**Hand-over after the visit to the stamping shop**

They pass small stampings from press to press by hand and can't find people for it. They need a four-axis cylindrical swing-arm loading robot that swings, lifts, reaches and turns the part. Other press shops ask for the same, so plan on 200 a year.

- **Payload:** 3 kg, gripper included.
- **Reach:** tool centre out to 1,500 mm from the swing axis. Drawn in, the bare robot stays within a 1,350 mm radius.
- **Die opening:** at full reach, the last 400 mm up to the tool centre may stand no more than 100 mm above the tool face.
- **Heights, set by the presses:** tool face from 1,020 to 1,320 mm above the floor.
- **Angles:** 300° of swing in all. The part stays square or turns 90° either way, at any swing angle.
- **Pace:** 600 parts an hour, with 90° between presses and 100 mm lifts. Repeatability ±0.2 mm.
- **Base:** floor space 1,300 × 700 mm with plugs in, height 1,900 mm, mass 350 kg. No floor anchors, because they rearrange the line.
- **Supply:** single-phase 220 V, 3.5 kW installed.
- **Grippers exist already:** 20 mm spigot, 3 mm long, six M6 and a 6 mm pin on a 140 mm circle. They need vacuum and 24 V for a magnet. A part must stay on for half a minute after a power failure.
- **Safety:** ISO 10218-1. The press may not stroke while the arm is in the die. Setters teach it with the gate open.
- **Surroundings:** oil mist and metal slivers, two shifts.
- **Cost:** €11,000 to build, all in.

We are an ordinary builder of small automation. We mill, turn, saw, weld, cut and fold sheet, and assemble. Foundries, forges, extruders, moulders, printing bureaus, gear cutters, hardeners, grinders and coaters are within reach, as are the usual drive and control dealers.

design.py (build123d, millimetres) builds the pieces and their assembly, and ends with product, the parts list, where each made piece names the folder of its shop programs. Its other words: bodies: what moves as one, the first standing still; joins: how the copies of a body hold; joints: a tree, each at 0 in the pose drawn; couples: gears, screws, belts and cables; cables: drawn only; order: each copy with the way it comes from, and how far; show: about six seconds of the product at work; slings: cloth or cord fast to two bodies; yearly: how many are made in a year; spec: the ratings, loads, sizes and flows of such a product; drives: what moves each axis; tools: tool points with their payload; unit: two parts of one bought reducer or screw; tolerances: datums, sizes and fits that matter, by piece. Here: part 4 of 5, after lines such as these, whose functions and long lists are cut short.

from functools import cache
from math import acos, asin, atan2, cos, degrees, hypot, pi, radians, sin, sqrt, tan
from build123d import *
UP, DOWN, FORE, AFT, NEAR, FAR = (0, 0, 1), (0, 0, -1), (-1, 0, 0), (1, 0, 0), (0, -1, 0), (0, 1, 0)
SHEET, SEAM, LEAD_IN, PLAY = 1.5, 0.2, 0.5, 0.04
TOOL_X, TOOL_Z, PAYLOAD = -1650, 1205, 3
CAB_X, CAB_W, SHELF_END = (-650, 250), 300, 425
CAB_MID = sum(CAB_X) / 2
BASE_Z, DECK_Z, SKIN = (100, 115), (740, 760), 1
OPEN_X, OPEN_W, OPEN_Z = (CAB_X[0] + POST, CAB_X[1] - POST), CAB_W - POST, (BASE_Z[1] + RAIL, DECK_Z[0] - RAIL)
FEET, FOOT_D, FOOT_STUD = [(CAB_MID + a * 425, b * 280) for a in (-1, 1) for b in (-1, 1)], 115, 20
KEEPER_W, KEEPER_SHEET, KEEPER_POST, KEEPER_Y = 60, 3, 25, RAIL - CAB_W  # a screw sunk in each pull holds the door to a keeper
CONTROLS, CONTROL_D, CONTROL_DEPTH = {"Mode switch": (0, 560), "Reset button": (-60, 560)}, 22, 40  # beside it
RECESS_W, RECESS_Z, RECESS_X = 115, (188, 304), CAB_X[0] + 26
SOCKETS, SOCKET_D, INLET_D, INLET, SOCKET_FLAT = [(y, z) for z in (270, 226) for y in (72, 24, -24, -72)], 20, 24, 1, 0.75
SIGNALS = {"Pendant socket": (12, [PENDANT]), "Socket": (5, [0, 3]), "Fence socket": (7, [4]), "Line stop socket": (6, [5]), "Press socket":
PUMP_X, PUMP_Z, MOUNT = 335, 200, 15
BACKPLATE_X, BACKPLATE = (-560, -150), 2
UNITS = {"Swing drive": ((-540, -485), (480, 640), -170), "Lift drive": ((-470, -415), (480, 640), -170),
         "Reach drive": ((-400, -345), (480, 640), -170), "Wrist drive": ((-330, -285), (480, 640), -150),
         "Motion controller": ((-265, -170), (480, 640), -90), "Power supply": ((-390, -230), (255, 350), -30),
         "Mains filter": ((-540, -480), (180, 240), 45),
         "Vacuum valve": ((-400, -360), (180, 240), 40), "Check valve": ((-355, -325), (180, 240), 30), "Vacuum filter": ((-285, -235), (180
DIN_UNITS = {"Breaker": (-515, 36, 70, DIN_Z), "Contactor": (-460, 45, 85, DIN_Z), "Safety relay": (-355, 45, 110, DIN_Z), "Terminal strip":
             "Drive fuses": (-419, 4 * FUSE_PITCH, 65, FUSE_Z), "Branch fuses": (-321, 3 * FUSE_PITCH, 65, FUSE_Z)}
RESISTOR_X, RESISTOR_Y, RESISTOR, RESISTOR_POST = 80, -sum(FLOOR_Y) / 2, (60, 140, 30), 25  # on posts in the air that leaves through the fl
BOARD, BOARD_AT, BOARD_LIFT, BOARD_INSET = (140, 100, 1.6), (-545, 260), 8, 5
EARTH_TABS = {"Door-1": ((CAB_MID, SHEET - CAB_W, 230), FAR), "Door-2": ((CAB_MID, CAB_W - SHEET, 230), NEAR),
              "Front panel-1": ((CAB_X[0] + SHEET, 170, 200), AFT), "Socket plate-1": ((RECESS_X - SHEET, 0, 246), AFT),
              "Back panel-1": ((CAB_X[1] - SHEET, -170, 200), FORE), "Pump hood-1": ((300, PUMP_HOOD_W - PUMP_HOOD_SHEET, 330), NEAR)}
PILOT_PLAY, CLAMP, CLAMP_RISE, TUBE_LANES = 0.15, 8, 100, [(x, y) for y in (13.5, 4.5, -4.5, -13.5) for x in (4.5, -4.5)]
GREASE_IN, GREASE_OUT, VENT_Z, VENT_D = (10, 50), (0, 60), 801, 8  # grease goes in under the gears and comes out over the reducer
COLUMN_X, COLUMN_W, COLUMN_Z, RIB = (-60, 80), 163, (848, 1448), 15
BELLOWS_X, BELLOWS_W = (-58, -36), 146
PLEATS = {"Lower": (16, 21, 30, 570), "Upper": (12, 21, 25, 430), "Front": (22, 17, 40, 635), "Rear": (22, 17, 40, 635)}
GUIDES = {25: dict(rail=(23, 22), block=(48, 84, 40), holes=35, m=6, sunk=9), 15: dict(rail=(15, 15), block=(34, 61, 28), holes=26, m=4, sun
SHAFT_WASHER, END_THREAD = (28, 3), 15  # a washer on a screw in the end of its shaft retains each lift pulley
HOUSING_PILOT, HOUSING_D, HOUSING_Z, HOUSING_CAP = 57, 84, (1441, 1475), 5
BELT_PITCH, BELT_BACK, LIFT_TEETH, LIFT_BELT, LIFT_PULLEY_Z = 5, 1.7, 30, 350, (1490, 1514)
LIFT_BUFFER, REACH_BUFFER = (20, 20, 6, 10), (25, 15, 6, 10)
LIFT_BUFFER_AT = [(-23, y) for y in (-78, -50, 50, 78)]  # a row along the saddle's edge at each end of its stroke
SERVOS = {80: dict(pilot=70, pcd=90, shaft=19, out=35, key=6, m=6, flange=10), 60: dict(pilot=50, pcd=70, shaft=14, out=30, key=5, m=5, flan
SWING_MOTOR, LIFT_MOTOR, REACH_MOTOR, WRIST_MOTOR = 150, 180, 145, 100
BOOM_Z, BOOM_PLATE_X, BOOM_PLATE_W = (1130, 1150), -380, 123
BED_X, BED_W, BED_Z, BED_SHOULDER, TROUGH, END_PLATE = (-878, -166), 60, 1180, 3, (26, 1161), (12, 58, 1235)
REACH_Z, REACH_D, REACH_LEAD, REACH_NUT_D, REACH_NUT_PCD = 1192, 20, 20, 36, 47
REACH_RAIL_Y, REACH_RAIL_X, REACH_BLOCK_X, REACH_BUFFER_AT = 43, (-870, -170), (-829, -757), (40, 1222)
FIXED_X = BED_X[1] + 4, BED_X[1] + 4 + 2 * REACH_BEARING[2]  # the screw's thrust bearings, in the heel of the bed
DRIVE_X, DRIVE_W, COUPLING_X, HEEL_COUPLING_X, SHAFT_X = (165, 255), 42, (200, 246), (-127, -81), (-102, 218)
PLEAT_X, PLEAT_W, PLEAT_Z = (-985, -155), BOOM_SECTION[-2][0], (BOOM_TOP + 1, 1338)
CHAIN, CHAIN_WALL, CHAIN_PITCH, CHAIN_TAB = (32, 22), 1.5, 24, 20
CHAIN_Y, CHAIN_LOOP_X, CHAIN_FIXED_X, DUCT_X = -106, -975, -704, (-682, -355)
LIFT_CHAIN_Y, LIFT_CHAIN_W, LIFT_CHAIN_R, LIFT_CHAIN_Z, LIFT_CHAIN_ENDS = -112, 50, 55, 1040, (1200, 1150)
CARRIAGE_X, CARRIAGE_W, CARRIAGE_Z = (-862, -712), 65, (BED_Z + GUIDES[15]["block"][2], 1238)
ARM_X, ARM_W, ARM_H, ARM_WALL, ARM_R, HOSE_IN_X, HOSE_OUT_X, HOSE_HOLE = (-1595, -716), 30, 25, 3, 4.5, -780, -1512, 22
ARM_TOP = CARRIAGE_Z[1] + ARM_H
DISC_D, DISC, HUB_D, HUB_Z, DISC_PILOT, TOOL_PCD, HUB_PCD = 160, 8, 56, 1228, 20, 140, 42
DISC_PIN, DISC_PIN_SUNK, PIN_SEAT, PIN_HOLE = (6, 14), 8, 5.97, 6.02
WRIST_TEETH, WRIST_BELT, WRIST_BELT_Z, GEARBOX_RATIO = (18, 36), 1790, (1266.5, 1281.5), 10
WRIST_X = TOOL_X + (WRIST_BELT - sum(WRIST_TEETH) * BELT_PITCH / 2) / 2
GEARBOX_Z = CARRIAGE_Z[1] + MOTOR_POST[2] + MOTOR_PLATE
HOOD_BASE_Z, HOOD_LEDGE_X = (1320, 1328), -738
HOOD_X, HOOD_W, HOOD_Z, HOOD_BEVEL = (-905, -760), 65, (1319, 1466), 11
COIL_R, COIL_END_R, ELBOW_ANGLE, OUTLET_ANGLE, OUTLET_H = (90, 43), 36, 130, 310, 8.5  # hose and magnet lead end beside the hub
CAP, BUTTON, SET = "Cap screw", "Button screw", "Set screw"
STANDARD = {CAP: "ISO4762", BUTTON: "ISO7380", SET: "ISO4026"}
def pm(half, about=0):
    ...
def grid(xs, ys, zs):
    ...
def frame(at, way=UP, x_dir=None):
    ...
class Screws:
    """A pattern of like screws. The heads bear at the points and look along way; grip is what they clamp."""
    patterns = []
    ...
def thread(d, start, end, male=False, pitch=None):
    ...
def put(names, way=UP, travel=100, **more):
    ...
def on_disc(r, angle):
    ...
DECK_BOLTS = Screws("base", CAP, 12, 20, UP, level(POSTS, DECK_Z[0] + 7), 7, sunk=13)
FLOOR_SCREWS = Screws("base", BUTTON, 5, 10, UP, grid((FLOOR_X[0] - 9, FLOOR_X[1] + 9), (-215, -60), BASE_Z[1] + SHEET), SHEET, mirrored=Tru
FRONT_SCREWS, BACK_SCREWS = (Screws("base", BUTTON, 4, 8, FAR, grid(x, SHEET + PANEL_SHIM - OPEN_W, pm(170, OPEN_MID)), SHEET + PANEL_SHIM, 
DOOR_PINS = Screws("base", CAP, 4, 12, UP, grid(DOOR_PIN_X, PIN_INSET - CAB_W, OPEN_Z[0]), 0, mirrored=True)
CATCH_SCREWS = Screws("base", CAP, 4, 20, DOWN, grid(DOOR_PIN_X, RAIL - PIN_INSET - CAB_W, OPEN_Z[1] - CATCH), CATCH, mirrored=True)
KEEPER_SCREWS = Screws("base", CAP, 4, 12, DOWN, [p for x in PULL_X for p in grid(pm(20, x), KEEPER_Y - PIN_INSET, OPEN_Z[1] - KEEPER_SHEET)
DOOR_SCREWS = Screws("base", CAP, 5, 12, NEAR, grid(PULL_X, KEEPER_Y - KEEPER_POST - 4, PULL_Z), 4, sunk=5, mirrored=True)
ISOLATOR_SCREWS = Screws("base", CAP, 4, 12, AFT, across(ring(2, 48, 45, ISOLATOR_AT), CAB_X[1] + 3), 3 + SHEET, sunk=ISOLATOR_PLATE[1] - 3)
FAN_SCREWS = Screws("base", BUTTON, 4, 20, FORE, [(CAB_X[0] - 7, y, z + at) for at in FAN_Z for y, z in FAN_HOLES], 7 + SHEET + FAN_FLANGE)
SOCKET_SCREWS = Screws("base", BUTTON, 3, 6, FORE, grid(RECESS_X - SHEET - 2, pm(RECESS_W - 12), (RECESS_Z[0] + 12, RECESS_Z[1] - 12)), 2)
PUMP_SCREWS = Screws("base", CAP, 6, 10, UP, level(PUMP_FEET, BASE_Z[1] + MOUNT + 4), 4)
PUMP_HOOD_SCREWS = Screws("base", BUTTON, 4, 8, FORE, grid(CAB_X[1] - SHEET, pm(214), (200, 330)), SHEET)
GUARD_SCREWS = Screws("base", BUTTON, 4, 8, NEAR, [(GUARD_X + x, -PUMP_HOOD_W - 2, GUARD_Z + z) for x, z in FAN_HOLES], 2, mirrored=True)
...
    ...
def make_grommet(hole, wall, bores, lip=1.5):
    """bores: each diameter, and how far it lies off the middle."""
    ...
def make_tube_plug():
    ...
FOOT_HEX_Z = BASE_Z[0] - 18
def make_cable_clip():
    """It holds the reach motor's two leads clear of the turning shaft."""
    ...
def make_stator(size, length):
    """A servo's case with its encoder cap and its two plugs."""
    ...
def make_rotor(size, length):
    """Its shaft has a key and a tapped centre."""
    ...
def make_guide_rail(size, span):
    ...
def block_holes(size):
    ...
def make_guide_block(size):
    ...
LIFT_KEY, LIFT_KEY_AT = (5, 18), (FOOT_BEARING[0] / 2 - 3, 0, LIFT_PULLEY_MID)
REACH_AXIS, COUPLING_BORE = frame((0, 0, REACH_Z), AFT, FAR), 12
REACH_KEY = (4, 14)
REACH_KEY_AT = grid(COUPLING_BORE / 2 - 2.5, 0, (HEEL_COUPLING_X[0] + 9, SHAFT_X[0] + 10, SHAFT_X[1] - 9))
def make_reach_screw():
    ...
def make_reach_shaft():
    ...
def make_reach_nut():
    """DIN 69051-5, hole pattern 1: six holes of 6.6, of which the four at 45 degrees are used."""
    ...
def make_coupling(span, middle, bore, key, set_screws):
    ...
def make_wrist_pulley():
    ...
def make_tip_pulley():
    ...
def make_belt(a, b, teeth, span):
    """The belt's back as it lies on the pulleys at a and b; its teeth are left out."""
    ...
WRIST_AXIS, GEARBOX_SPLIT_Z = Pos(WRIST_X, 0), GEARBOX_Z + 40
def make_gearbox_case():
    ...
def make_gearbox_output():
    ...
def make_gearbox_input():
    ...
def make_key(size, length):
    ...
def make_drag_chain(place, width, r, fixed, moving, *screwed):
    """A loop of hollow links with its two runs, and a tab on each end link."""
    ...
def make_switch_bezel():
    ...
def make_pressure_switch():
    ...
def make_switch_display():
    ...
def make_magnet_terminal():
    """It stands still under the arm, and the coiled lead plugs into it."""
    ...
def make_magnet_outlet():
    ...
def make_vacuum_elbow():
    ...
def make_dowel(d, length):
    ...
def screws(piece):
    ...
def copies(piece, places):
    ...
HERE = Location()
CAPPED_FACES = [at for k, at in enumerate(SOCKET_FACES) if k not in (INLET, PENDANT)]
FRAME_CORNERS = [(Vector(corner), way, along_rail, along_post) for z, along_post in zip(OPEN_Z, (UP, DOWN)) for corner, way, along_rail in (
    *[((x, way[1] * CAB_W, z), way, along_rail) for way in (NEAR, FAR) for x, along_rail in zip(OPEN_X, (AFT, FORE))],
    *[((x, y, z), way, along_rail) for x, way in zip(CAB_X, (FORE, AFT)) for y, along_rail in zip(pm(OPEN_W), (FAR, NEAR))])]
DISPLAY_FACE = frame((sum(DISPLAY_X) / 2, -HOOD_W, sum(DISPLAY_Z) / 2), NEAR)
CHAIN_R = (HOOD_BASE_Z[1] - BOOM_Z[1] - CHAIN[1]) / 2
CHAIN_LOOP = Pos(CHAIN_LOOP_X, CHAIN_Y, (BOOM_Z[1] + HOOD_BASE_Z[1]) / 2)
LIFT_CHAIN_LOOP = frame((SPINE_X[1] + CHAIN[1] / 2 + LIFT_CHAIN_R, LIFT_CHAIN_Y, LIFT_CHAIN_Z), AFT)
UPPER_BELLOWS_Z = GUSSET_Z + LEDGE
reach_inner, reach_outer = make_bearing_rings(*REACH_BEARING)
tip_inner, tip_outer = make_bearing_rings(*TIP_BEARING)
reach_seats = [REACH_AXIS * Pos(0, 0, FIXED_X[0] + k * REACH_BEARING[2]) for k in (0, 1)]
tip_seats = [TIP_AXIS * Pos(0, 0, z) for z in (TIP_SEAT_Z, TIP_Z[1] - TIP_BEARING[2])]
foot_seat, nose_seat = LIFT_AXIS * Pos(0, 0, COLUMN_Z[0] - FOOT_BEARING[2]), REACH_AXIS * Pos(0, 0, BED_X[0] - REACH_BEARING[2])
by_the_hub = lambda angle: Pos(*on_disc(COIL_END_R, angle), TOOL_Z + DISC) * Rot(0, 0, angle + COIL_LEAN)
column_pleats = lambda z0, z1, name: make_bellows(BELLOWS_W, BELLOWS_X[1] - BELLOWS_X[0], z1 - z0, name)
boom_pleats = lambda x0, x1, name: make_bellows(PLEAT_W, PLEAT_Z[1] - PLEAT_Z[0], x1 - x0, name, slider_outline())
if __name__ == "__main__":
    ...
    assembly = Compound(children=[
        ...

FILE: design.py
        HERE * make_column_cap(),  # Column cap-1
        HERE * make_upper_hood(),  # Upper hood-1
        frame((BELLOWS_X[1], 0, COLUMN_Z[0]), UP, FORE) * column_pleats(COLUMN_Z[0], BOOM_Z[0], "Lower"),  # Lower bellows-1
        frame((BELLOWS_X[1], 0, UPPER_BELLOWS_Z), UP, FORE) * column_pleats(UPPER_BELLOWS_Z, COLUMN_Z[1], "Upper"),  # Upper bellows-1
        HERE * make_drag_chain(LIFT_CHAIN_LOOP, LIFT_CHAIN_W, LIFT_CHAIN_R, *(z - LIFT_CHAIN_Z for z in LIFT_CHAIN_ENDS), LIFT_CHAIN_SCREWS, LIFT_CHAIN_END_SCREWS),  # Lift chain-1
        HERE * make_lift_chain_bracket(),  # Lift chain bracket-1
        HERE * make_saddle(),  # Saddle-1
        HERE * make_boom_plate(),  # Boom plate-1
        *copies(make_gusset(), [HERE, Pos(0, 2 * GUSSET_MID)]),  # Gusset
        HERE * make_bellows_ledge(),  # Bellows ledge-1
        HERE * make_nut_block(),  # Nut block-1
        HERE * make_bed(),  # Bed-1
        HERE * make_bed_end(),  # Bed end-1
        HERE * make_heel_block(),  # Heel block-1
        HERE * make_coupling_guard(),  # Coupling guard-1
        *copies(make_guide_rail(15, REACH_RAIL_X), [Pos(sum(REACH_RAIL_X) / 2, y, BED_Z) for y in pm(REACH_RAIL_Y)]),  # Reach rail
        *copies(make_guide_block(15), [Pos(at) for at in grid(REACH_BLOCK_X, pm(REACH_RAIL_Y), BED_Z)]),  # Reach block
        REACH_AXIS * make_reach_screw(),  # Reach screw-1
        REACH_AXIS * make_reach_shaft(),  # Reach shaft-1
        *copies(make_key(*REACH_KEY), [REACH_AXIS * Pos(at) for at in REACH_KEY_AT]),  # Reach key
        HERE * make_reach_nut(),  # Reach nut-1
        nose_seat * reach_inner,  # Nose bearing inner-1
        nose_seat * reach_outer,  # Nose bearing outer-1
        HERE * make_tail_channel(),  # Tail channel-1
        HERE * make_tail_lid(),  # Tail lid-1
        HERE * make_tail_hatch(),  # Tail hatch-1
        HERE * make_cable_clip(),  # Cable clip-1
        HERE * make_reach_housing(),  # Reach housing-1
        *copies(reach_inner, reach_seats),  # Reach bearing inner
        *copies(reach_outer, reach_seats),  # Reach bearing outer
        HERE * make_reach_bearing_cap(),  # Reach bearing cap-1
        REACH_AXIS * Pos(0, 0, FIXED_X[1]) * make_locknut(15, 20, 25, 12),  # Reach locknut-1
        REACH_AXIS * make_coupling(COUPLING_X, DRIVE_X[1] - SERVOS[80]["out"] - 1, SERVOS[80]["shaft"], SERVOS[80]["key"], COUPLING_SCREWS),  # Coupling-1

        REACH_AXIS * make_coupling(HEEL_COUPLING_X, sum(HEEL_COUPLING_X) / 2, COUPLING_BORE, REACH_KEY[0], HEEL_COUPLING_SCREWS),  # Heel coupling-1
        REACH_FACE * make_stator(80, REACH_MOTOR),  # Reach motor-1
        frame(REACH_FACE.position, FORE, FAR) * make_rotor(80, REACH_MOTOR),  # Reach rotor-1
        HERE * make_boom_cover(),  # Boom cover-1
        HERE * make_far_boom_cover(),  # Far boom cover-1
        HERE * make_root_cover(),  # Root cover-1
        HERE * make_far_root_cover(),  # Far root cover-1
        *copies(make_bellows_end(), [HERE, Pos(sum(PLEAT_X), 0) * Rot(0, 0, 180)]),  # Bellows end
        frame((PLEAT_X[0], 0, PLEAT_Z[0]), AFT) * boom_pleats(PLEAT_X[0], HOOD_X[0], "Front"),  # Front bellows-1
        frame((HOOD_LEDGE_X, 0, PLEAT_Z[0]), AFT) * boom_pleats(HOOD_LEDGE_X, PLEAT_X[1], "Rear"),  # Rear bellows-1
        HERE * make_cable_duct(),  # Cable duct-1
        HERE * make_duct_stay(),  # Duct stay-1
        HERE * make_drag_chain(CHAIN_LOOP, CHAIN[0], CHAIN_R, CHAIN_FIXED_X - CHAIN_LOOP_X, 0, CHAIN_FOOT_SCREWS, CHAIN_END_SCREWS),  # Boom chain-1
        HERE * make_chain_bracket(),  # Chain bracket-1
        HERE * make_carriage(),  # Carriage-1
        HERE * make_nut_housing(),  # Nut housing-1
        HERE * make_arm(),  # Arm-1
        frame((ARM_X[1], 0, ARM_TOP - ARM_H / 2), AFT) * make_tube_plug(),  # Arm plug-1
        *copies(make_grommet(HOSE_HOLE, ARM_WALL, {17: 0}), [Pos(HOSE_IN_X, 0, ARM_TOP - ARM_WALL), frame((HOSE_OUT_X, 0, CARRIAGE_Z[1] + ARM_WALL), DOWN)]),  # Arm grommet
        HERE * make_arm_cover(),  # Arm cover-1
        HERE * make_tip_cover(),  # Tip cover-1
        HERE * make_tip_block(),  # Tip block-1
        *copies(tip_inner, tip_seats),  # Tip bearing inner
        *copies(tip_outer, tip_seats),  # Tip bearing outer
        HERE * make_bearing_retainer(),  # Bearing retainer-1
        HERE * make_spindle(),  # Spindle-1
        Pos(TIP_KEY_AT) * make_key(*TIP_KEY),  # Tip key-1
        TIP_AXIS * make_tip_pulley(),  # Tip pulley-1
        TIP_AXIS * Pos(0, 0, TIP_PULLEY_Z[1]) * make_tab_washer(),  # Tab washer-1
        TIP_AXIS * Pos(0, 0, TIP_PULLEY_Z[1] + TAB_WASHER) * make_locknut(17, 24, 28, 5),  # Tip locknut-1
        HERE * make_tool_disc(),  # Tool disc-1
        HERE * make_magnet_terminal(),  # Magnet terminal-1
        by_the_hub(ELBOW_ANGLE) * make_vacuum_elbow(),  # Vacuum elbow-1
        by_the_hub(OUTLET_ANGLE) * make_magnet_outlet(),  # Magnet outlet-1
        frame((*on_disc(HUB_PCD / 2, 0), TOOL_Z + DISC + DISC_PIN_SUNK), DOWN) * make_dowel(*DISC_PIN),  # Disc pin-1
        HERE * make_belt((TOOL_X, 0), (WRIST_X, 0), WRIST_TEETH[::-1], WRIST_BELT_Z),  # Wrist belt-1
        WRIST_AXIS * make_wrist_pulley(),  # Wrist pulley-1
        HERE * make_wrist_motor_plate(),  # Wrist motor plate-1
        HERE * make_gearbox_case(),  # Gearbox case-1
        WRIST_AXIS * make_gearbox_output(),  # Gearbox output-1
        WRIST_AXIS * make_gearbox_input(),  # Gearbox input-1
        WRIST_FACE * make_stator(60, WRIST_MOTOR),  # Wrist motor-1
        frame(WRIST_FACE.position, DOWN) * make_rotor(60, WRIST_MOTOR),  # Wrist rotor-1
        *copies(make_hood_spacer(), [Pos(x, y, GEARBOX_Z) for (x, y, _), _ in WRIST_POST_SCREWS.seats]),  # Hood spacer
        HERE * make_hood_base(),  # Hood base-1
        HERE * make_carriage_hood(),  # Carriage hood-1
        HERE * make_hood_back(),  # Hood back-1
        HERE * make_hood_neck(),  # Hood neck-1
        HERE * make_hood_cap(),  # Hood cap-1
        *copies(make_round((3, -6), (4, -6), (4, 0), (3, 0)), HOOD_CAP_SCREWS.places(SHEET)),  # Cap insert
        DISPLAY_FACE * make_switch_bezel(),  # Switch bezel-1
        DISPLAY_FACE * make_pressure_switch(),  # Pressure switch-1
        DISPLAY_FACE * make_switch_display(),  # Switch display-1
        *copies(make_clinch_nut(3), [at for _, _, at in CLINCH_NUTS[3]]),  # Clinch nut M3
        *copies(make_clinch_nut(4), [at for _, _, at in CLINCH_NUTS[4]]),  # Clinch nut M4
        *screws("Button screw M3x6"),  # Button screw M3x6
        *screws("Button screw M3x8"),  # Button screw M3x8
        *screws("Button screw M3x12"),  # Button screw M3x12
        *screws("Button screw M4x6"),  # Button screw M4x6
        *screws("Button screw M4x8"),  # Button screw M4x8
        *screws("Button screw M4x10"),  # Button screw M4x10
        *screws("Button screw M4x16"),  # Button screw M4x16
        *screws("Button screw M4x20"),  # Button screw M4x20
        *screws("Button screw M5x10"),  # Button screw M5x10
        *screws("Button screw M5x12"),  # Button screw M5x12
        *screws("Button screw M5x16"),  # Button screw M5x16
        *screws("Button screw M6x16"),  # Button screw M6x16
        *screws("Cap screw M4x12"),  # Cap screw M4x12
        *screws("Cap screw M4x16"),  # Cap screw M4x16
        *screws("Cap screw M4x20"),  # Cap screw M4x20
        *screws("Cap screw M4x30"),  # Cap screw M4x30
        *screws("Cap screw M5x12"),  # Cap screw M5x12
        *screws("Cap screw M5x16"),  # Cap screw M5x16
        *screws("Cap screw M5x20"),  # Cap screw M5x20
        *screws("Cap screw M6x10"),  # Cap screw M6x10
        *screws("Cap screw M6x12"),  # Cap screw M6x12
        *screws("Cap screw M6x16"),  # Cap screw M6x16
        *screws("Cap screw M6x20"),  # Cap screw M6x20
        *screws("Cap screw M6x25"),  # Cap screw M6x25
        *screws("Cap screw M6x30"),  # Cap screw M6x30
        *screws("Cap screw M6x35"),  # Cap screw M6x35
        *screws("Cap screw M6x75"),  # Cap screw M6x75
        *screws("Cap screw M6x100"),  # Cap screw M6x100
        *screws("Cap screw M8x20"),  # Cap screw M8x20
        *screws("Cap screw M8x25"),  # Cap screw M8x25
        *screws("Cap screw M8x30"),  # Cap screw M8x30
        *screws("Cap screw M8x40"),  # Cap screw M8x40
        *screws("Cap screw M8x45"),  # Cap screw M8x45
        *screws("Cap screw M8x90"),  # Cap screw M8x90
        *screws("Cap screw M10x50"),  # Cap screw M10x50
        *screws("Cap screw M12x20"),  # Cap screw M12x20
        *screws("Cap screw M12x40"),  # Cap screw M12x40
        *screws("Set screw M4x5"),  # Set screw M4x5
        *screws("Set screw M4x10"),  # Set screw M4x10
        *screws("Set screw M5x8"),  # Set screw M5x8
        *screws("Set screw M5x10"),  # Set screw M5x10
        *screws("Set screw M5x16"),  # Set screw M5x16
    ])


# The product

S235, S355, DC01, ALU, ALU_SHEET = "mild steel S235", "structural steel S355", "steel DC01", "aluminium 6061-T6", "aluminium 5052-H32"
RED, BLACK, WHITE, BRIGHT = "#ee3a32 paint", "#1b1c20 paint", "#f4f6f8 paint", "aluminium"
pieces, bodies = {}, {}


def numbered(name, count):
    return [f"{name}-{k + 1}" for k in range(count)]


def enter(name, link, entry):
    """link names the body of the only copy, or is a list with the body of each copy."""
    links = [link] if isinstance(link, str) else link
    pieces[name] = entry
    for copy, body in zip(numbered(name, len(links)), links):
        bodies.setdefault(body, []).append(copy)


def made(material, finish, link, *names, count=1):
    for name in names:
        enter(name, [link] * count if isinstance(link, str) else link, {"folder": name.lower().replace(" ", "_"), "material": material, "finish": finish})


def bought(name, link, title, material=None, finish=None, grams=None, threads=(), count=1, **more):
    facts = {"bought": title, "material": material, "finish": finish, "grams": grams, "threads": list(threads), **more}
    enter(name, [link] * count if isinstance(link, str) else link, {k: v for k, v in facts.items() if v})


def on_axis(d, z0, z1, male=False, pitch=None):
    return thread(d, (0, 0, z0), (0, 0, z1), male, pitch)


def bearing(name, title, shaft, housing, count=1, grams=None):
    for ring_name, link, share in (("inner", shaft, 0.4), ("outer", housing, 0.6)):
        bought(f"{name} bearing {ring_name}", link, title, grams and "steel", grams=grams and grams * share, count=count)


def servo(name, case, rotor, title, grams, threads=()):
    bought(f"{name} motor", case, title, "aluminium", "#26282c paint", grams * 0.75)
    bought(f"{name} rotor", rotor, title, "steel", "steel", grams * 0.25, threads)


made(S235, WHITE, "base", "Base plate", "Deck")
made(S235, WHITE, "base", "Post", "Post cap", "Long rail", "Short rail", count=4)
made(S235, WHITE, "base", "Frame corner", count=len(FRAME_CORNERS))
made("stainless steel 304", "stainless steel", "base", "Seal plate")
made("stainless steel 304", "stainless steel", "column", "Stop hatch")
made("stainless steel 304", "#35353a paint", "base", "Deck skin")
made("galvanised steel DX51D", "zinc steel", "base", "Floor sheet", count=2)
made("galvanised steel DX51D", "zinc steel", "base", "Backplate")
made(DC01, RED, "base", "Door", count=2)
made("galvanised steel DX51D", "zinc steel", "base", "Door keeper", count=4)
made(S355, "blackened steel", "base", "Stop pin")
made(DC01, RED, "base", "Front panel", "Back panel", "Socket recess", "Pump hood")
made(DC01, BLACK, "base", "Socket plate")
made("FR4", "green", "base", "Interface board")
made(ALU, BRIGHT, "base", "Gear case")
made("case-hardening steel 16MnCr5", "steel", "centre gear", "Centre gear")
made("alloy steel 42CrMo4", "steel", "swing rotor", "Swing pinion")
made("steel C45", "steel", "column", "Collar", "Cable tube")
made(S235, BLACK, "column", "Column foot", "Spine")
made(S235, BLACK, "column", "Rib", count=2)
made(ALU, BRIGHT, "column", "Top plate", "Lift motor plate")
made("steel C45", "blackened steel", "column", "Lift housing", "Lift bearing cap")
made(S235, "zinc steel", "column", "Cover stay")
made(ALU, BRIGHT, ["column"] * 2 + ["carriage"] * 2, "Motor post")
made(DC01, RED, "column", "Side cover", count=2)
made(DC01, RED, "column", "Rear cover", "Upper hood")
made(DC01, BLACK, "column", "Column cap")
made(ALU, "black anodised", "boom", "Saddle", "Boom plate", "Bellows ledge")
made(ALU, "dark grey anodised", "boom", "Gusset", count=2)
made(ALU, "dark grey anodised", "boom", "Bed end", "Heel block")
made(ALU, BRIGHT, "boom", "Nut block", "Bed", "Reach housing")
made("steel C45", "blackened steel", "boom", "Reach bearing cap")
made(S235, BLACK, "boom", "Tail channel", "Duct stay")
made(DC01, BLACK, "boom", "Cable duct", "Lift chain bracket", "Tail hatch", "Coupling guard")
made(DC01, BLACK, "boom", "Bellows end", count=2)
made(DC01, RED, "boom", "Tail lid", "Boom cover", "Far boom cover", "Root cover", "Far root cover")
made(ALU, BRIGHT, "carriage", "Carriage", "Nut housing", "Tip block", "Wrist motor plate")
made(S355, "blackened steel", "carriage", "Arm")
made(ALU_SHEET, RED, "carriage", "Arm cover", "Tip cover")
made(DC01, RED, "carriage", "Carriage hood", "Hood back", "Hood neck")
made(ALU, RED, "carriage", "Hood base")
made("PA12", "black plastic", "carriage", "Hood cap")
made(DC01, BLACK, "carriage", "Chain bracket")
made(ALU, BRIGHT, "carriage", "Hood spacer", count=4)
made("stainless steel 304", "stainless steel", "carriage", "Bearing retainer")
made("steel C45", "blackened steel", "disc", "Spindle")
made(ALU, BRIGHT, "disc", "Tool disc")

bought("Foot", "base", "levelling foot 115 mm, M20, with anti-slip pad", "steel", "#202226 paint", 1500, [on_axis(FOOT_STUD, FOOT_HEX_Z - 2, 140, True, 2.5)], 4)
bought("Foot locknut", "base", "ISO4032 M20", finish="blackened steel", count=4)
bought("Door pull", "base", "snap-in recessed pull 110 x 48, with a screw boss", "ABS", "black plastic", 25, count=4)
bought("Keeper post", "base", "hexagon spacer M5 x 25, male-female", "steel", "zinc steel", 10, [on_axis(5, 0, -6, True), on_axis(5, KEEPER_POST, KEEPER_POST - 10)], 4)
bought("Main switch", "base", "two-pole switch-disconnector 250 V 25 A, panel mounting, with terminal shrouds", "PA6", "dark grey plastic", 130, ISOLATOR_SCREWS.threads())
bought("Switch handle", "base", "padlockable rotary handle with front plate 64 x 64", "PA6", "#c0281e plastic", 45)
for name, title, finish in (("Mode switch", "key selector switch 22 mm, AUTO and TEACH, two changeover contacts 24 V", "chrome"), ("Reset button", "push button 22 mm, one make contact 24 V", "#2f6fd0 plastic")):
    bought(name, "base", title, "brass", finish, 50, [on_axis(CONTROL_D, -16, 0, True, 1)])
bought("Control nut", "base", "panel nut M22x1", "brass", "chrome", 5, [on_axis(CONTROL_D, 0, 3, pitch=1)], len(CONTROLS))
bought("Door catch", "base", "door catch, ferrite magnet 40 N in a plastic case", "ferrite magnet", "black plastic", 30, count=4)
for name, (poles, places) in SIGNALS.items():
    bought(name, "base", f"keyed round panel socket M20, {poles} poles, 60 V 5 A", "brass", "chrome", 22, [on_axis(SOCKET_D, -12, 0, True, 1), on_axis(SOCKET_D, 3, 12, True, 1)], len(places))
bought("Mains inlet", "base", "keyed round panel inlet M24, 2 poles and leading earth, 250 V 25 A", "brass", "chrome", 35, [on_axis(INLET_D, -12, 0, True, 1), on_axis(INLET_D, 3, 12, True, 1)])
bought("Inlet nut", "base", "panel nut M24x1", "brass", "chrome", 6, [on_axis(INLET_D, 0, 3, pitch=1)])
bought("Socket nut", "base", "panel nut M20x1", "brass", "chrome", 4, [on_axis(SOCKET_D, 0, 3, pitch=1)], 7)
bought("Socket cap", "base", "screw-on dust cap M20", "brass", "chrome", 10, [on_axis(SOCKET_D, 4, 12, pitch=1)], len(CAPPED_FACES))
bought("Mains plug", "base", "keyed round cable plug M24, 250 V 25 A, with cord grip and bend guard", "PA6", "black plastic", 55, [on_axis(INLET_D, 4, 12, pitch=1)])
bought("Pendant plug", "base", "keyed round cable plug M20, 12 poles, with cord grip and bend guard", "PA6", "black plastic", 40, [on_axis(SOCKET_D, 4, 12, pitch=1)])
bought("Fan", "base", "axial fan 120 x 38, 24 V 6 W", "PBT-GF30", "black plastic", 260, count=2)
bought("Fan nut", "base", "ISO10511 M4", count=8)
bought("Panel shim", "base", "ISO7089 M4", count=8)
bought("Backplate shim", "base", "ISO7089 M6", count=3)
bought("Fan filter", "base", "fan guard 120 with filter mat", "ABS", "black plastic", 45, count=2)
bought("Wire guard", "base", "wire fan guard 120", "steel", "chrome", 45, count=2)
bought("Grommet", "base", "cable grommet 30 x 22", "rubber", "black rubber", 4)
bought("Vacuum pump", "base", "oil-free piston vacuum pump 220 V 550 W with thermal cut-out", "aluminium", "aluminium", 7500)
bought("Pump mount", "base", "anti-vibration mount 20 x 15, M6 stud and M6 bush", "rubber", "black rubber", 16, [on_axis(6, -10, 0, True), on_axis(6, MOUNT, MOUNT - 8)], 4)
for name, title, finish, grams in (
        ("Swing drive", "AC servo amplifier 220 V 1 kW, 7.6 A, 23 A peak, with STO and dynamic brake", "dark grey plastic", 1400),
        ("Lift drive", "AC servo amplifier 220 V 1 kW, 7.6 A, 23 A peak, with STO, dynamic brake, brake chopper and collision detection", "dark grey plastic", 1400),
        ("Reach drive", "AC servo amplifier 220 V 750 W, 5.5 A, 17 A peak, with STO and dynamic brake", "dark grey plastic", 1300),
        ("Wrist drive", "AC servo amplifier 220 V 200 W, 1.6 A, 5.8 A peak, with STO and dynamic brake", "dark grey plastic", 800),
        ("Motion controller", "four-axis motion controller with PLC and RS-485 pendant port, 24 V 12 W", "light grey plastic", 700),
        ("Power supply", "power supply 220 V to 24 V 6.5 A", "aluminium", 500),
        ("Mains filter", "mains filter 250 V 20 A", "zinc steel", 350),
        ("Braking resistor", "aluminium-clad braking resistor 50 ohm 200 W with thermostat", "aluminium", 450),
        ("Vacuum valve", "3/2 solenoid vacuum valve, normally open, 24 V 4 W, 8 mm push-in", "aluminium", 250),
        ("Check valve", "vacuum non-return valve, 8 mm push-in", "aluminium", 90),
        ("Vacuum tank", "vacuum reservoir 1.9 l with feet, two 8 mm push-in", "aluminium", 650),
        ("Vacuum filter", "vacuum line filter with oil bowl, 10 micron, 8 mm push-in", "light grey plastic", 150)):
    bought(name, "base", title, "aluminium", finish, grams)
bought("Resistor post", "base", "hexagon spacer M4 x 25, male-female", "steel", "zinc steel", 8, [on_axis(4, 0, -8, True), on_axis(4, RESISTOR_POST, RESISTOR_POST - 8)], 2)
bought("Resistor nut", "base", "ISO4032 M4", count=2)
bought("Earth lug", "base", "ring terminal M6 for 4 mm2, serrated", "copper", "tin", 2)
bought("Earth bar", "base", "six-way earth bar 90 x 12 x 7", "brass", "brass")
bought("Earth tab", "base", "weld-on earth tab 6.3 x 0.8", "steel", "steel", count=len(EARTH_TABS))
bought("DIN rail", "base", "DIN rail 35 x 7.5 x 390", "steel", "zinc steel")
bought("Fuse rail", "base", "DIN rail 35 x 7.5 x 220", "steel", "zinc steel")
bought("Breaker", "base", "two-pole isolating circuit breaker 250 V C16, DIN rail clip", "PA6", "light grey plastic", 240)
bought("Drive fuses", "base", "four fuse holders 1P+N 10 x 38 with busbar and earth terminals, 250 V, gG 10, 10, 10 and 4 A, DIN rail clip", "PA6", "light grey plastic", 380)
bought("Branch fuses", "base", "three fuse holders 1P+N 10 x 38 with busbar and earth terminals, 250 V, gG 4, gG 4 and aM 4 A, DIN rail clip", "PA6", "light grey plastic", 290)
bought("Contactor", "base", "contactor 25 A with mirror contact, coil 24 V 4 W, DIN rail clip", "PA6", "dark grey plastic", 480, count=2)
bought("Safety relay", "base", "configurable safety relay 24 V, 16 inputs for stop, gate, enabling switch, mode and monitored reset, two instant and two delayed contacts, signal outputs, DIN rail clip", "PA6", "yellow plastic", 350)
bought("Terminal strip", "base", "terminal blocks 20 x 4 mm2 with earth terminals, DIN rail clip", "PA6", "grey plastic", 220)
bought("Board standoff", "base", "hexagon spacer M3 x 8, male-female", "brass", "brass", 1.5, [on_axis(3, 0, -4, True), on_axis(3, BOARD_LIFT, BOARD_LIFT - 6)], len(BOARD_HOLES))
REDUCER = "hollow cycloidal reducer RV-50C, 32.54:1, 490 N m, with main bearings for 1,760 N m, and a flanged centre pinion in its upper bearing"
bought("Reducer case", "base", REDUCER, "steel", "steel", 6600)
bought("Reducer output", "column", REDUCER, "steel", "steel", 7000, COLLAR_BOLTS.threads())
bought("Reducer input", "centre gear", REDUCER, "steel", "steel", 460, GEAR_SCREWS.threads())
bought("Gear case O-ring", "base", "ORING 166x3", "rubber NBR")
bought("Motor O-ring", "base", "ORING 70x1.5", "rubber NBR")
bought("Grease nipple", "base", "grease nipple DIN 71412 A M6", "steel", "zinc steel", threads=[on_axis(6, 0, -5.5, True)])
bought("Vent plug", "column", "grease relief valve M8, opening at 0.2 bar", "steel", "zinc steel", threads=[on_axis(VENT_D, 0, -10, True)])
bought("Lip seal", "base", "rotary shaft lip seal 50 x 65 x 8", "rubber NBR", "black rubber", 18)
bought("Stop sleeve", "base", "urethane tube 18 x 22 x 20", "TPU", "yellow plastic", 3)
for name, link, (d, height, stud, length), count in (("Lift", "column", LIFT_BUFFER, 2 * len(LIFT_BUFFER_AT)), ("Reach", "boom", REACH_BUFFER, 4)):
    bought(f"{name} buffer", link, f"urethane buffer {d} x {height}, M{stud} stud", "TPU", "yellow plastic", 10, [on_axis(stud, 0, -length, True)], count)
bought("Cable entry", "column", "split snap-in cable gland 32 for a 15 mm plate, with a two-hole insert", "PA6", "black plastic", 18)
bought("Arm grommet", "carriage", "cable grommet 22 x 17", "rubber", "black rubber", 2, count=2)
bought("Arm plug", "carriage", "ribbed tube plug 60 x 25", "PE", "black plastic", 6)
bought("Dowel", [link for link, points, _ in DOWELS.values() for _ in points], "ISO2338 8x20")
bought("Disc pin", "disc", "ISO2338 6x14")
bought("Cable clip", "boom", "split screw-on clip for two cables", "PA6", "black plastic", 5)
bought("Cable clamp", ["base", "column"], "split strain-relief clamp with inserts for eight cables", "PA6", "black plastic", 25)
bought("Clamp standoff", "base", "hexagon spacer M5 x 100, male-female", "steel", "zinc steel", 43, [on_axis(5, 0, -8, True), on_axis(5, CLAMP_RISE, CLAMP_RISE - 10)], 2)
servo("Swing", "base", "swing rotor", "AC servo motor 220 V 1 kW 3.18 N m 3,000 rpm, 80 flange, 23-bit absolute encoder, shaft seal", 2900)
servo("Lift", "column", "lift rotor", "AC servo motor 220 V 1 kW 3.18 N m 3,000 rpm, 80 flange, 23-bit absolute encoder, spring-applied brake 24 V", 3700,
      [on_axis(MOTOR_END_SCREW.d, SERVOS[80]["out"], SERVOS[80]["out"] - END_THREAD)])
servo("Reach", "boom", "reach screw", "AC servo motor 220 V 750 W 2.39 N m 3,000 rpm, 80 flange, 23-bit absolute encoder", 2500)
servo("Wrist", "carriage", "wrist rotor", "AC servo motor 220 V 200 W 0.64 N m 3,000 rpm, 60 flange, 23-bit absolute encoder", 950)
for name, size, length, fixed, moving, rail_grams, block_grams in (("Lift", 25, 590, "column", "boom", 1900, 510), ("Reach", 15, 700, "boom", "carriage", 1020, 180)):
    m = GUIDES[size]["m"]
    bought(f"{name} rail", fixed, f"linear guide rail HGR{size} x {length}", "steel", "steel", rail_grams, count=2)
    bought(f"{name} block", moving, f"linear guide ball block HGH{size}CA, sealed", "steel", "steel", block_grams, [thread(m, (x, y, z), (x, y, z - 1.5 * m)) for x, y, z in block_holes(size)], 4)
LIFT_SCREW, REACH_SCREW = "ball screw 25 x 10 with flanged nut, ends machined", "ball screw 20 x 20 with flanged nut, ends machined"
bought("Lift screw", "lift screw", LIFT_SCREW, "steel", "steel", 2350, [on_axis(20, HOUSING_Z[1] - 1, LIFT_PULLEY_Z[0], True, 1), on_axis(SCREW_END_SCREW.d, LIFT_PULLEY_Z[1], LIFT_PULLEY_Z[1] - END_THREAD)])
bought("Shaft washer", ["lift screw", "lift rotor"], "shaft end washer 6.6 x 28 x 3", "steel", "blackened steel")
bought("Lift nut", "boom", LIFT_SCREW, "steel", "steel", 620)
bought("Reach screw", "reach screw", REACH_SCREW, "steel", "steel", 1700, [on_axis(15, FIXED_X[1] - 1, HEEL_COUPLING_X[0] - 2, True, 1)])
bought("Reach shaft", "reach screw", "ground shaft 12 h6 x 320, a DIN 6885 keyseat at each end", "steel", "steel")
bought("Reach nut", "carriage", REACH_SCREW, "steel", "steel", 380)
bearing("Lift", "angular contact ball bearing 7204, sealed", "lift screw", "column", 2, 105)
bought("Gear bearing", "base", "drawn-cup needle bearing HK6012", "steel", "steel", 49)
bearing("Foot", "BEARING 6003", "lift screw", "column")
bearing("Reach", "angular contact ball bearing 7002, sealed", "reach screw", "boom", 2, 30)
bearing("Nose", "BEARING 6002", "reach screw", "boom")
bearing("Tip", "angular contact ball bearing 7004 AC, sealed, paired back to back", "disc", "carriage", 2, 68)
for name, link, d, height in (("Lift", "lift screw", 20, 11), ("Reach", "reach screw", 15, 12)):
    bought(f"{name} locknut", link, f"self-locking slotted bearing nut M{d}x1", "steel", "blackened steel", threads=[on_axis(d, 0, height, pitch=1)])
bought("Tip locknut", "disc", "slotted bearing nut DIN 981 KM3, M17x1", "steel", "blackened steel", threads=[on_axis(17, 0, 5, pitch=1)])
bought("Tab washer", "disc", "tab washer DIN 5406 MB3", "steel", "steel")
for name, link, title, radii, z in (("Lift screw pulley", "lift screw", "30 teeth, bore 17", (8.5, 21), LIFT_PULLEY_MID), ("Lift motor pulley", "lift rotor", "30 teeth, bore 19", (9.5, 21), LIFT_PULLEY_MID),
                                    ("Wrist pulley", "wrist pulley", "18 teeth, bore 14", (7, 12), WRIST_PULLEY_SCREW.seats[0][0][2])):
    bought(name, link, f"timing pulley HTD 5M, {title}, keyed", "aluminium", "aluminium", threads=[thread(4, (-radii[0], 0, z), (-radii[1], 0, z))])
bought("Tip pulley", "disc", "timing pulley HTD 5M, 36 teeth, bore 20, keyed, flanged", "aluminium", "aluminium")
for name, link, (size, length), count in (("Lift", "lift screw", LIFT_KEY, 1), ("Reach", "reach screw", REACH_KEY, 3), ("Tip", "disc", TIP_KEY, 1)):
    bought(f"{name} key", link, f"parallel key DIN 6885 {size} x {size} x {length}", "steel", "steel", count=count)
bought("Lift belt", "column", f"timing belt HTD {LIFT_BELT}-5M-20", "rubber CR", "black rubber", 28)
bought("Wrist belt", "carriage", f"timing belt HTD {WRIST_BELT}-5M-15, polyurethane with steel cords", "TPU", "black plastic", 125)
for name, bore, s in (("Coupling", 19, COUPLING_SCREWS), ("Heel coupling", 12, HEEL_COUPLING_SCREWS)):
    bought(name, "reach screw", f"backlash-free jaw coupling 40 x 46, bores 12 and {bore}, keyed", "aluminium", "aluminium", 130,
           [thread(5, (0, z - REACH_Z - s.length, x), (0, 20, x)) for (x, _, z), _ in s.seats])
PLANETARY = "planetary gearbox PLE60, 10:1"
bought("Gearbox case", "carriage", PLANETARY, "steel", "steel", 650, GEARBOX_SCREWS.threads() + WRIST_MOTOR_SCREWS.threads())

bought("Gearbox output", "wrist pulley", PLANETARY, "steel", "steel", 220)
bought("Gearbox input", "wrist rotor", PLANETARY, "steel", "steel", 80, [thread(4, (-7, 0, z), (-15, 0, z)) for (_, _, z), _ in [GEARBOX_HUB_SCREW.seats[0]]])
GUIDED = f"{2 * PLEAT_W} x 20, a PVC guide plate in each pleat"
for name, link, size, grams in (("Lower", "column", "292 x 22", 260), ("Upper", "boom", "292 x 22", 220), ("Front", "boom", GUIDED, 230), ("Rear", "carriage", GUIDED, 230)):
    pleats, _, closed, opened = PLEATS[name]
    bought(f"{name} bellows", link, f"pleated way cover of coated fabric {size}, {pleats} pleats, {closed} to {opened} long, with hook-and-loop tape on its end frames", "fabric", "#17181b plastic", grams)
bought("Lift chain", "column", "drag chain 19 x 47, R55, with end links", "PA6", "#2b2e35 plastic", 190, flexible=True)
bought("Boom chain", "boom", "drag chain 19 x 29, R78, with end links", "PA6", "#2b2e35 plastic", 200, flexible=True)
for d, nuts in CLINCH_NUTS.items():
    bought(f"Clinch nut M{d}", [link for _, link, _ in nuts], f"CLINCH M{d}")
CLINCHED = [(f"Clinch nut M{d}-{k}", sheet, at) for d, nuts in CLINCH_NUTS.items() for k, (sheet, _, at) in enumerate(nuts, 1)]
DOWELS_IN = {name: [f"Dowel-{k}" for k, of in enumerate((n for n, (_, points, _) in DOWELS.items() for _ in points), 1) if of == name] for name in DOWELS}
TAB_ON = dict(zip(EARTH_TABS, numbered("Earth tab", len(EARTH_TABS))))
bought("Cap insert", "carriage", "INSERT M3x6", count=2)
SWITCH = "in-line digital vacuum switch with display, 24 V"
bought("Switch bezel", "carriage", "panel adapter for a 30 mm pressure switch", "ABS", "black plastic", 4)
bought("Pressure switch", "carriage", SWITCH, "PC", "white plastic", 30)
bought("Switch display", "carriage", SWITCH, "PC", "#30343c plastic", 2)
bought("Magnet terminal", "carriage", "two-pole plug-in terminal block 24 V 8 A", "PA6", "#8fd6a8 plastic", 8)
bought("Magnet outlet", "disc", "angled two-pole socket M8, 24 V 4 A, with a coiled lead", "PA6", "black plastic", 5, [on_axis(8, 0, -DISC, True)])
bought("Vacuum elbow", "disc", "push-in elbow M5, 6 mm", "brass", "black plastic", 6, [on_axis(5, 0, -6, True)])
for s in Screws.patterns:
    pieces[s.piece] = {"bought": f"{STANDARD[s.kind]} M{s.d}x{s.length}", "finish": "stainless steel" if s.kind == BUTTON else "blackened steel"}
    bodies.setdefault(s.link, []).extend(s.names)
pieces["Base plate"]["threads"] = [thread(FOOT_STUD, (x, y, BASE_Z[0]), (x, y, BASE_Z[1]), pitch=2.5) for x, y in FEET]
pieces["Spindle"]["threads"] = [thread(17, (TOOL_X, 0, TIP_PULLEY_Z[1] - 1), (TOOL_X, 0, SPINDLE_TOP), True, 1)]


def joined(kind, *pairs):
    return [[*(n if n[-1].isdigit() else n + "-1" for n in pair), kind] for pair in pairs]


joins = [
    # MIG fillet welds on the frame, TIG on the covers, and stud welds under the earth tabs
    *joined("weld", *[(post, "Base plate") for post in numbered("Post", 4)], *zip(numbered("Post cap", 4), numbered("Post", 4)),
            *[(f"Long rail-{r}", f"Post-{k}") for r, ks in enumerate(((1, 3), (1, 3), (2, 4), (2, 4)), 1) for k in ks],
            *[(f"Short rail-{r}", f"Post-{k}") for r, ks in enumerate(((1, 2), (1, 2), (3, 4), (3, 4)), 1) for k in ks],
            *[(f"Frame corner-{k}", f"Post-{1 + 2 * (corner.X > CAB_MID) + (corner.Y > 0)}") for k, (corner, *_) in enumerate(FRAME_CORNERS, 1)],
            ("Socket recess", "Front panel"), ("Hood back", "Carriage hood"), ("Hood neck", "Carriage hood"), ("Tip cover", "Arm cover"), *TAB_ON.items()),
    *joined("press", ("Arm plug", "Arm"), ("Lip seal", "Gear case"), ("Foot bearing inner", "Lift screw"), ("Nose bearing inner", "Reach screw"),
            ("Gear bearing", "Gear case"), ("Stop sleeve", "Stop pin"), ("Disc pin", "Spindle"),
            *[(dowel, piece) for name, piece in zip(DOWELS, ("Collar", "Spine", "Spine", "Boom plate", "Boom plate", "Nut block", "Bed", "Bed", "Carriage")) for dowel in DOWELS_IN[name]],
            *[(nut, sheet) for nut, sheet, _ in CLINCHED], *[(n, "Hood cap") for n in numbered("Cap insert", 2)]),
    *joined("snap", *[(f"Door pull-{k + 1}", f"Door-{k // 2 + 1}") for k in range(4)], ("Switch bezel", "Carriage hood"), ("Pressure switch", "Switch bezel"), ("Cable entry", "Top plate"),
            *[(n, "DIN rail") for n in ("Breaker", "Contactor-1", "Contactor-2", "Safety relay", "Terminal strip")], ("Drive fuses", "Fuse rail"), ("Branch fuses", "Fuse rail")),
    *joined("magnet", *[(f"Door-{k // 2 + 1}", f"Door catch-{k + 1}") for k in range(4)]),
    *joined("glue", ("Deck skin", "Deck"), ("Cable tube", "Collar")),
    *joined("glue", ("Lower bellows", "Column foot"), ("Lower bellows", "Boom plate"), ("Upper bellows", "Bellows ledge"), ("Upper bellows", "Top plate"),
            ("Front bellows", "Bellows end-1"), ("Front bellows", "Carriage hood"), ("Rear bellows", "Hood base"), ("Rear bellows", "Bellows end-2")),
]


def drive_in(*patterns):
    return [step for s in patterns for step in s.steps()]


def group(name, way, travel, *steps, **more):
    """Built on the bench, then put on as one."""
    return [{"group": name, "steps": [s for step in steps for s in (step if isinstance(step, list) else [step])]}, put("@" + name, way, travel, **more)]


def rings(name, k=1):
    return [f"{name} bearing inner-{k}", f"{name} bearing outer-{k}"]


def dowels(*names):
    return [put(DOWELS_IN[name], DOWELS[name][2], 20) for name in names]


def fitted_out(sheet):
    """A sheet with its clinch nuts and its earth tab."""
    copy, ways = put(sheet)["put"][0], {}
    for nut, _, at in (n for n in CLINCHED if n[1] == sheet):
        ways.setdefault(tuple(round(v) for v in at.z_axis.direction), []).append(nut)
    tab = [put(TAB_ON[copy], EARTH_TABS[copy][1], 15)] if copy in TAB_ON else []
    return [put(sheet), *tab, *[put(nuts, way, 10) for way, nuts in ways.items()]]


def wound(name):
    return {"put": [name + "-1"], "in_place": "wound"}


def hang_door(k, way):
    """Its foot is set on the pins, and its head swung home against the catches, which hold it while its screws go in."""
    pulls = numbered("Door pull", 4)[2 * k - 2:2 * k]
    bench, step = group(f"door {k}", way, 0, fitted_out(f"Door-{k}"), put(pulls, way, 30))
    return [bench, {"put": step["put"], "turn": {"at": [CAB_MID, way[1] * CAB_W, OPEN_Z[0]], "axis": [-way[1], 0, 0], "angle": 20}, "path": [[0, 0, 10], [0, 80 * way[1], 0]]}]


order = [
    put("Base plate"), put(numbered("Post", 4)), put(numbered("Post cap", 4), UP, 20),
    put(["Long rail-1", "Long rail-2"], NEAR), put(["Long rail-3", "Long rail-4"], FAR), put(["Short rail-1", "Short rail-2"], FORE), put(["Short rail-3", "Short rail-4"], AFT),
    *[put([f"Frame corner-{k}" for k, corner in enumerate(FRAME_CORNERS, 1) if corner[1] == way], way, 10) for way in (NEAR, FAR, FORE, AFT)],
    *[s for k in range(1, 5) for s in group(f"foot {k}", DOWN, 50, put(f"Foot-{k}"), put(f"Foot locknut-{k}", UP, 65))], *drive_in(DOOR_PINS),
    *group("floor", UP, 660, put("Floor sheet-1"), put(numbered("Resistor post", 2), UP, 20), put(numbered("Resistor nut", 2), DOWN, 20), put("Braking resistor", UP, 20), drive_in(RESISTOR_SCREWS)),
    put("Floor sheet-2", UP, 660), *drive_in(FLOOR_SCREWS), put(numbered("Door catch", 4), DOWN, 30), *drive_in(CATCH_SCREWS),
    *group("front", FORE, 80, fitted_out("Front panel"), group("recess", AFT, 40, fitted_out("Socket recess")),
           *group("sockets", FORE, 60, fitted_out("Socket plate"), put(["Mains inlet", *[c for name, (_, places) in SIGNALS.items() for c in numbered(name, len(places))]], FORE, 30),
                  put(["Inlet nut", *numbered("Socket nut", 7)], AFT, 30)), drive_in(SOCKET_SCREWS),
           put(numbered("Fan", 2), AFT, 40), put(numbered("Fan filter", 2), FORE, 20), drive_in(FAN_SCREWS),
           [put([n for n, (at, _) in zip(numbered("Fan nut", 8), FAN_SCREWS.seats) if at[1] * side > 0], AFT, 0, path=[[10, 0, 0], [0, 30 * side, 0]]) for side in (-1, 1)]),
    put(numbered("Panel shim", 4), AFT, 20), *drive_in(FRONT_SCREWS),
    *group("back", AFT, 80, fitted_out("Back panel"), put("Grommet", AFT, 10), put("Main switch", FORE, 20), put("Switch handle", AFT, 20), drive_in(ISOLATOR_SCREWS),
           put(list(CONTROLS), AFT, 50), put(numbered("Control nut", len(CONTROLS)), FORE, 50)),
    put(numbered("Panel shim", 8)[4:], FORE, 20), *BACK_SCREWS.steps((-120, 0, 0)),
    put(numbered("Pump mount", 4), UP, 20), put("Vacuum pump"), *drive_in(PUMP_SCREWS),
    *group("pump hood", AFT, 200, fitted_out("Pump hood"), put("Wire guard-1", NEAR, 10), put("Wire guard-2", FAR, 10), drive_in(GUARD_SCREWS)), *PUMP_HOOD_SCREWS.steps((-80, 0, 0)),
    *group("backplate", UP, 660, fitted_out("Backplate")), *BACKPLATE_FEET.steps((0, 60, 30)), put(numbered("Backplate shim", 3), UP, 20),
    put(["Earth lug", "Earth bar"], UP, 100), *drive_in(EARTH_SCREW, EARTH_BAR_SCREWS), put(numbered("Clamp standoff", 2), UP, 20), put("Cable clamp-1", UP, 20), *drive_in(LOWER_CLAMP_SCREWS),
    *group("swing unit", UP, 260, put("Deck"),
           *group("reducer", DOWN, 60, put(["Reducer case", "Reducer output", "Reducer input"]), put("Centre gear", DOWN, 20), drive_in(GEAR_SCREWS)), drive_in(REDUCER_BOLTS),
           *group("gear case", DOWN, 60, put("Gear case"), put("Gear case O-ring", UP, 20), put("Gear bearing", UP, 50), put("Grease nipple", DOWN, 15)), drive_in(CASE_BOLTS),
           *group("swing motor", DOWN, 50, put(["Swing motor", "Swing rotor"]), put("Motor O-ring-1", UP, 40), put("Swing pinion", UP, 40), drive_in(PINION_SCREW)), drive_in(SWING_MOTOR_SCREWS),
           put("Vacuum tank", DOWN, 20), drive_in(TANK_SCREWS)),
    *drive_in(DECK_BOLTS), *BACKPLATE_HEADS.steps((0, 60, -30)), put("Deck skin", UP, 20),
    *group("collar", UP, 130, put("Collar"), put("Cable tube", UP, 170), dowels("Collar"), put("Vent plug", FAR, 15)), *drive_in(COLLAR_BOLTS),
    put("Lip seal", DOWN, 30), put("Seal plate", DOWN, 30), *SEAL_SCREWS.steps((0, -60, 0)),
    *group("column", UP, 30, put("Spine"), dowels("Spine foot", "Spine head"), put(numbered("Lift rail", 2), FORE), drive_in(LIFT_RAIL_SCREWS),
           put("Column foot", DOWN, 20), put("Rib-1", NEAR, 20), put("Rib-2", FAR, 20), drive_in(RIB_BOLTS, RIB_SCREWS)), *drive_in(FOOT_BOLTS), put(numbered("Lift buffer", 4), UP, 20),
    *group("stop", UP, 0, put("Stop pin"), put("Stop sleeve", UP, 30), path=[[0, 0, 12.5], [60, 0, 0]]), *STOP_SCREWS.steps((0, -60, -40)), put("Stop hatch", AFT, 20), *drive_in(STOP_HATCH_SCREWS),
    put("Cover stay", UP, 20), *drive_in(STAY_SCREWS),
    put(["Lift block-1", "Lift block-3"], UP, 400), put(["Lift block-2", "Lift block-4"], UP, 240),
    *group("saddle", FORE, 220, put("Boom plate"), dowels("Boom plate edge", "Boom plate"), put("Saddle", AFT, 20),
           put(numbered("Gusset", 2), UP, 20), drive_in(SADDLE_BOLTS, GUSSET_BOLTS), group("nut block", AFT, 20, put("Nut block"), dowels("Nut block")), drive_in(NUT_BLOCK_BOLTS)),
    *drive_in(LIFT_BLOCK_SCREWS), put("Bellows ledge", FORE, 20), *drive_in(LEDGE_SCREWS),
    *group("lift screw", UP, 630, put(["Lift screw", "Lift nut"]), put(rings("Foot"), DOWN, 20)), *drive_in(LIFT_NUT_SCREWS), put("Cable clamp-2", UP, 0, path=[[0, 0, 30], [-120, 0, 0]]), *drive_in(UPPER_CLAMP_SCREWS),
    *group("top plate", UP, 100, put("Top plate"), put(numbered("Lift buffer", 8)[4:], DOWN, 20), put("Cable entry", UP, 25)), *drive_in(TOP_BOLTS),
    put("Lift housing"), put(rings("Lift", 1)), put(rings("Lift", 2)), put("Lift bearing cap"), *drive_in(HOUSING_SCREWS), put("Lift locknut"),
    put("Lift key", AFT, 20), put("Lift screw pulley", UP, 40), put("Shaft washer-1", UP, 10), *drive_in(SCREW_END_SCREW, SCREW_PULLEY_SCREW), put(["Motor post-1", "Motor post-2"]),
    *group("lift motor", UP, 60, put(["Lift motor", "Lift rotor"]), put("Lift motor plate", DOWN, 50), drive_in(LIFT_MOTOR_SCREWS), put("Lift motor pulley", DOWN, 40),
           put("Shaft washer-2", DOWN, 10), drive_in(MOTOR_END_SCREW, MOTOR_PULLEY_SCREW)),
    wound("Lift belt"), *drive_in(LIFT_JACKS, LIFT_POST_SCREWS),
    *group("bed", UP, 120, put("Bed"), dowels("Bed nose", "Bed heel"), put(numbered("Reach rail", 2)), drive_in(REACH_RAIL_SCREWS),
           put(["Reach block-3", "Reach block-4"], FORE, 170), put(["Reach block-1", "Reach block-2"], FORE),
           *group("heel", AFT, 20, put("Heel block"), put(rings("Reach", 1), AFT, 30), put(rings("Reach", 2), AFT, 20), put("Reach bearing cap", AFT, 10), drive_in(REACH_CAP_SCREWS),
                  put(numbered("Reach buffer", 4)[2:], FORE, 20)), drive_in(HEEL_SCREWS),
           *group("reach screw", FORE, 800, put(["Reach screw", "Reach nut"]), put("Nut housing", FORE, 130), drive_in(REACH_NUT_SCREWS), put(rings("Nose"), FORE, 20)),
           *group("nose", FORE, 40, put("Bed end"), put(numbered("Reach buffer", 2), AFT, 20)), drive_in(NOSE_SCREWS),
           put("Reach locknut", AFT, 50), put("Reach key-1", FAR, 20), put("Heel coupling", AFT, 40),
           *group("carriage", UP, 100, put("Carriage"), dowels("Carriage")), drive_in(REACH_BLOCK_SCREWS, NUT_HOUSING_SCREWS),
           put("Duct stay", DOWN, 20), drive_in(DUCT_STAY_SCREWS)), *drive_in(BED_BOLTS),
    *group("tail", AFT, 100, fitted_out("Tail channel"), put("Reach housing", UP, 60), drive_in(DRIVE_SCREWS),
           group("lift bracket", NEAR, 20, fitted_out("Lift chain bracket")), drive_in(LIFT_BRACKET_SCREWS)), *drive_in(TAIL_SCREWS), put("Cable clip", UP, 20), *drive_in(CLIP_SCREW),
    *group("reach shaft", AFT, 540, put("Reach shaft"), put(["Reach key-2", "Reach key-3"], FAR, 20)), *drive_in(HEEL_COUPLING_SCREWS),
    put("Coupling guard"), *drive_in(SHROUD_SCREWS),
    put("Coupling", AFT), put(["Reach motor", "Reach rotor"], AFT, 180), *drive_in(REACH_MOTOR_SCREWS),
    *COUPLING_SCREWS.steps((0, -200, 0)), put("Tail lid"), *drive_in(LID_SCREWS), put("Tail hatch", DOWN, 20), *drive_in(HATCH_SCREWS),
    *group("arm", UP, 40, put("Arm"), put("Arm plug", AFT, 15), put("Arm grommet-1", UP, 10), put("Arm grommet-2", DOWN, 10),
           *group("tip", FORE, 80, put("Tip block"), put(rings("Tip", 1), UP, 40), put(rings("Tip", 2), UP, 20),
                  put("Bearing retainer", UP, 10), drive_in(RETAINER_SCREWS), put("Spindle", DOWN, 70), put("Disc pin", DOWN, 20), put("Tip key", UP, 0, path=[[5, 0, 0], [0, 0, 30]]), put("Tip pulley", UP, 30), put("Tab washer", UP, 15), put("Tip locknut", UP, 15)),
           drive_in(TIP_SCREWS), put("Magnet terminal", DOWN, 20), drive_in(TERMINAL_SCREW)), *drive_in(ARM_BOLTS), put(["Motor post-3", "Motor post-4"]),
    *group("wrist drive", UP, 60, put(["Gearbox case", "Gearbox output", "Gearbox input"]),
           put("Wrist motor plate", DOWN, 50), drive_in(GEARBOX_SCREWS), put("Wrist pulley", DOWN, 40), drive_in(WRIST_PULLEY_SCREW)), wound("Wrist belt"), *drive_in(WRIST_JACKS),
    put(numbered("Hood spacer", 4), UP, 200), put("Hood base", UP, 180), *drive_in(WRIST_POST_SCREWS),
    put(["Wrist motor", "Wrist rotor"], UP, 40), *drive_in(WRIST_MOTOR_SCREWS, GEARBOX_HUB_SCREW),
    *group("disc", DOWN, 30, put("Tool disc"), put(["Vacuum elbow", "Magnet outlet"], UP, 15)), *drive_in(DISC_SCREWS),
    *group("arm cover", FORE, 830, put("Arm cover"), put("Tip cover", FORE, 20)), *drive_in(ARM_COVER_SCREWS),
    *[s for name, way in (("Boom cover", NEAR), ("Far boom cover", FAR)) for s in group(name.lower(), way, 0, fitted_out(name), path=[[0, 20 * way[1], 0], [0, 0, 200]])], *drive_in(BOOM_COVER_SCREWS),
    put(numbered("Bellows end", 2), UP, 30), *drive_in(PLEAT_SCREWS), put("Cable duct", NEAR, 60), *drive_in(DUCT_SCREWS),
    put("Root cover", NEAR, 60), put("Far root cover", FAR, 60), *drive_in(ROOT_SCREWS), *group("chain bracket", UP, 40, fitted_out("Chain bracket")), *drive_in(BRACKET_SCREWS),
    put("Boom chain", FORE, 320), *drive_in(CHAIN_FOOT_SCREWS, CHAIN_END_SCREWS),
    put("Lift chain", NEAR, 0, path=[[0, 0, -45], [250, 0, 0]]), *drive_in(LIFT_CHAIN_SCREWS, LIFT_CHAIN_END_SCREWS),
    *group("hood", UP, 180, put("Carriage hood"), put("Hood back", AFT, 20), put("Hood neck", UP, 20), *group("hood cap", UP, 20, put("Hood cap"), put(numbered("Cap insert", 2), DOWN, 10)), drive_in(HOOD_CAP_SCREWS),
           put("Switch bezel", NEAR, 20), put(["Pressure switch", "Switch display"], NEAR, 35)), *drive_in(HOOD_SCREWS),
    put(["Front bellows", "Rear bellows"], UP, 40), {"put": ["Lower bellows-1", "Upper bellows-1"], "from": list(FORE), "travel": 40},
    *[s for name, (_, _, depth) in UNITS.items() for s in (put(name, NEAR if depth < 0 else FAR, 20), *drive_in(UNIT_SCREWS[name]))],
    put("DIN rail", FAR, 20), *drive_in(DIN_SCREWS), put(["Breaker", "Contactor-1", "Contactor-2", "Safety relay", "Terminal strip"], FAR, 20),
    put("Fuse rail", FAR, 20), *drive_in(FUSE_SCREWS), put(["Drive fuses", "Branch fuses"], FAR, 20),
    put(numbered("Board standoff", len(BOARD_HOLES)), NEAR, 10), put("Interface board", NEAR, 20), *drive_in(BOARD_SCREWS),
    put("Side cover-1", FORE, 0, path=[[0, -60, 0]]), put("Side cover-2", FORE, 0, path=[[0, 60, 0]]), *drive_in(STRIP_SCREWS),

    *group("rear cover", AFT, 340, fitted_out("Rear cover")), *drive_in(REAR_SCREWS, REAR_FOOT_SCREW),
    put("Upper hood", AFT, 240), *drive_in(UPPER_HOOD_SCREWS), put("Column cap", UP, 280), *drive_in(CAP_SCREWS),
    *[s for k, way in ((0, NEAR), (2, FAR)) for s in (put(numbered("Door keeper", 4)[k:k + 2], way, 70), put(KEEPER_SCREWS.names[2 * k:2 * k + 4], DOWN, 16), put(numbered("Keeper post", 4)[k:k + 2], way, 15))],
    put(numbered("Socket cap", len(CAPPED_FACES)), FORE, 40), put(["Mains plug", "Pendant plug"], FORE, 40), *hang_door(1, NEAR), *hang_door(2, FAR), *drive_in(DOOR_SCREWS),
]


def lead(d, *legs, finish="black rubber"):
    """A cable along legs, each a body and its corners. Corners are rounded to 3.5 diameters, or to their fourth number."""
    corners = [(body, Vector(c[:3]), c[3] if len(c) > 3 else 3.5 * d) for body, *points in legs for c in points]
    spans = [b[1] - a[1] for a, b in zip(corners, corners[1:])]
    wanted = [0, *(r * tan(radians(u.get_angle(v) / 2)) for (_, _, r), u, v in zip(corners[1:], spans, spans[1:])), 0]
    room = [span.length / max(a + b, span.length) for span, a, b in zip(spans, wanted, wanted[1:])]
    through = []
    for k, (body, corner, _) in enumerate(corners):
        back = wanted[k] * min(room[max(k - 1, 0):k + 1])
        for side, span in [(-1, s) for s in spans[max(k - 1, 0):k]] + [(1, s) for s in spans[k:k + 1]]:
            at = corner + span.normalized() * side * back
            if not through or (at - Vector(through[-1][1])).length > 1:
                through.append([body, [round(v, 1) for v in at], [round(v, 3) for v in span.normalized()]])
    return {"d": d, "finish": finish, "through": through}


def wire(d, *corners, **more):
    return lead(d, ("base", *corners), **more)


def plug(name, k, out=36):
    """A unit's plug, counted from below, and the first corner in front of it."""
    x, z, depth = UNITS[name]
    face, side = (depth - 8, -1) if depth < 0 else (BACKPLATE + depth + 8, 1)
    return [(sum(x) / 2, y, z[0] + (z[1] - z[0]) * k / 4) for y in (face, face + side * out)]


def terminal(name, shift, z, y=25):
    """A terminal on a DIN rail, and the first corner above or below it."""
    middle, _, _, height = DIN_UNITS[name]
    return [(middle + shift, y, v) for v in (height + (42 if z > height else -42), z)]


def relay_input(shift, rise, y):
    """A plug on the safety relay's front, and the first corner before it."""
    middle, _, depth, height = DIN_UNITS["Safety relay"]
    return [(middle + shift, v, height + rise) for v in (BACKPLATE + 7.5 + depth, y)]


def socket(k, out=30, aside=0, rise=0):
    return [(RECESS_X + 14.5 + v, SOCKETS[k][0] + aside, SOCKETS[k][1] + rise) for v in (0, out)]
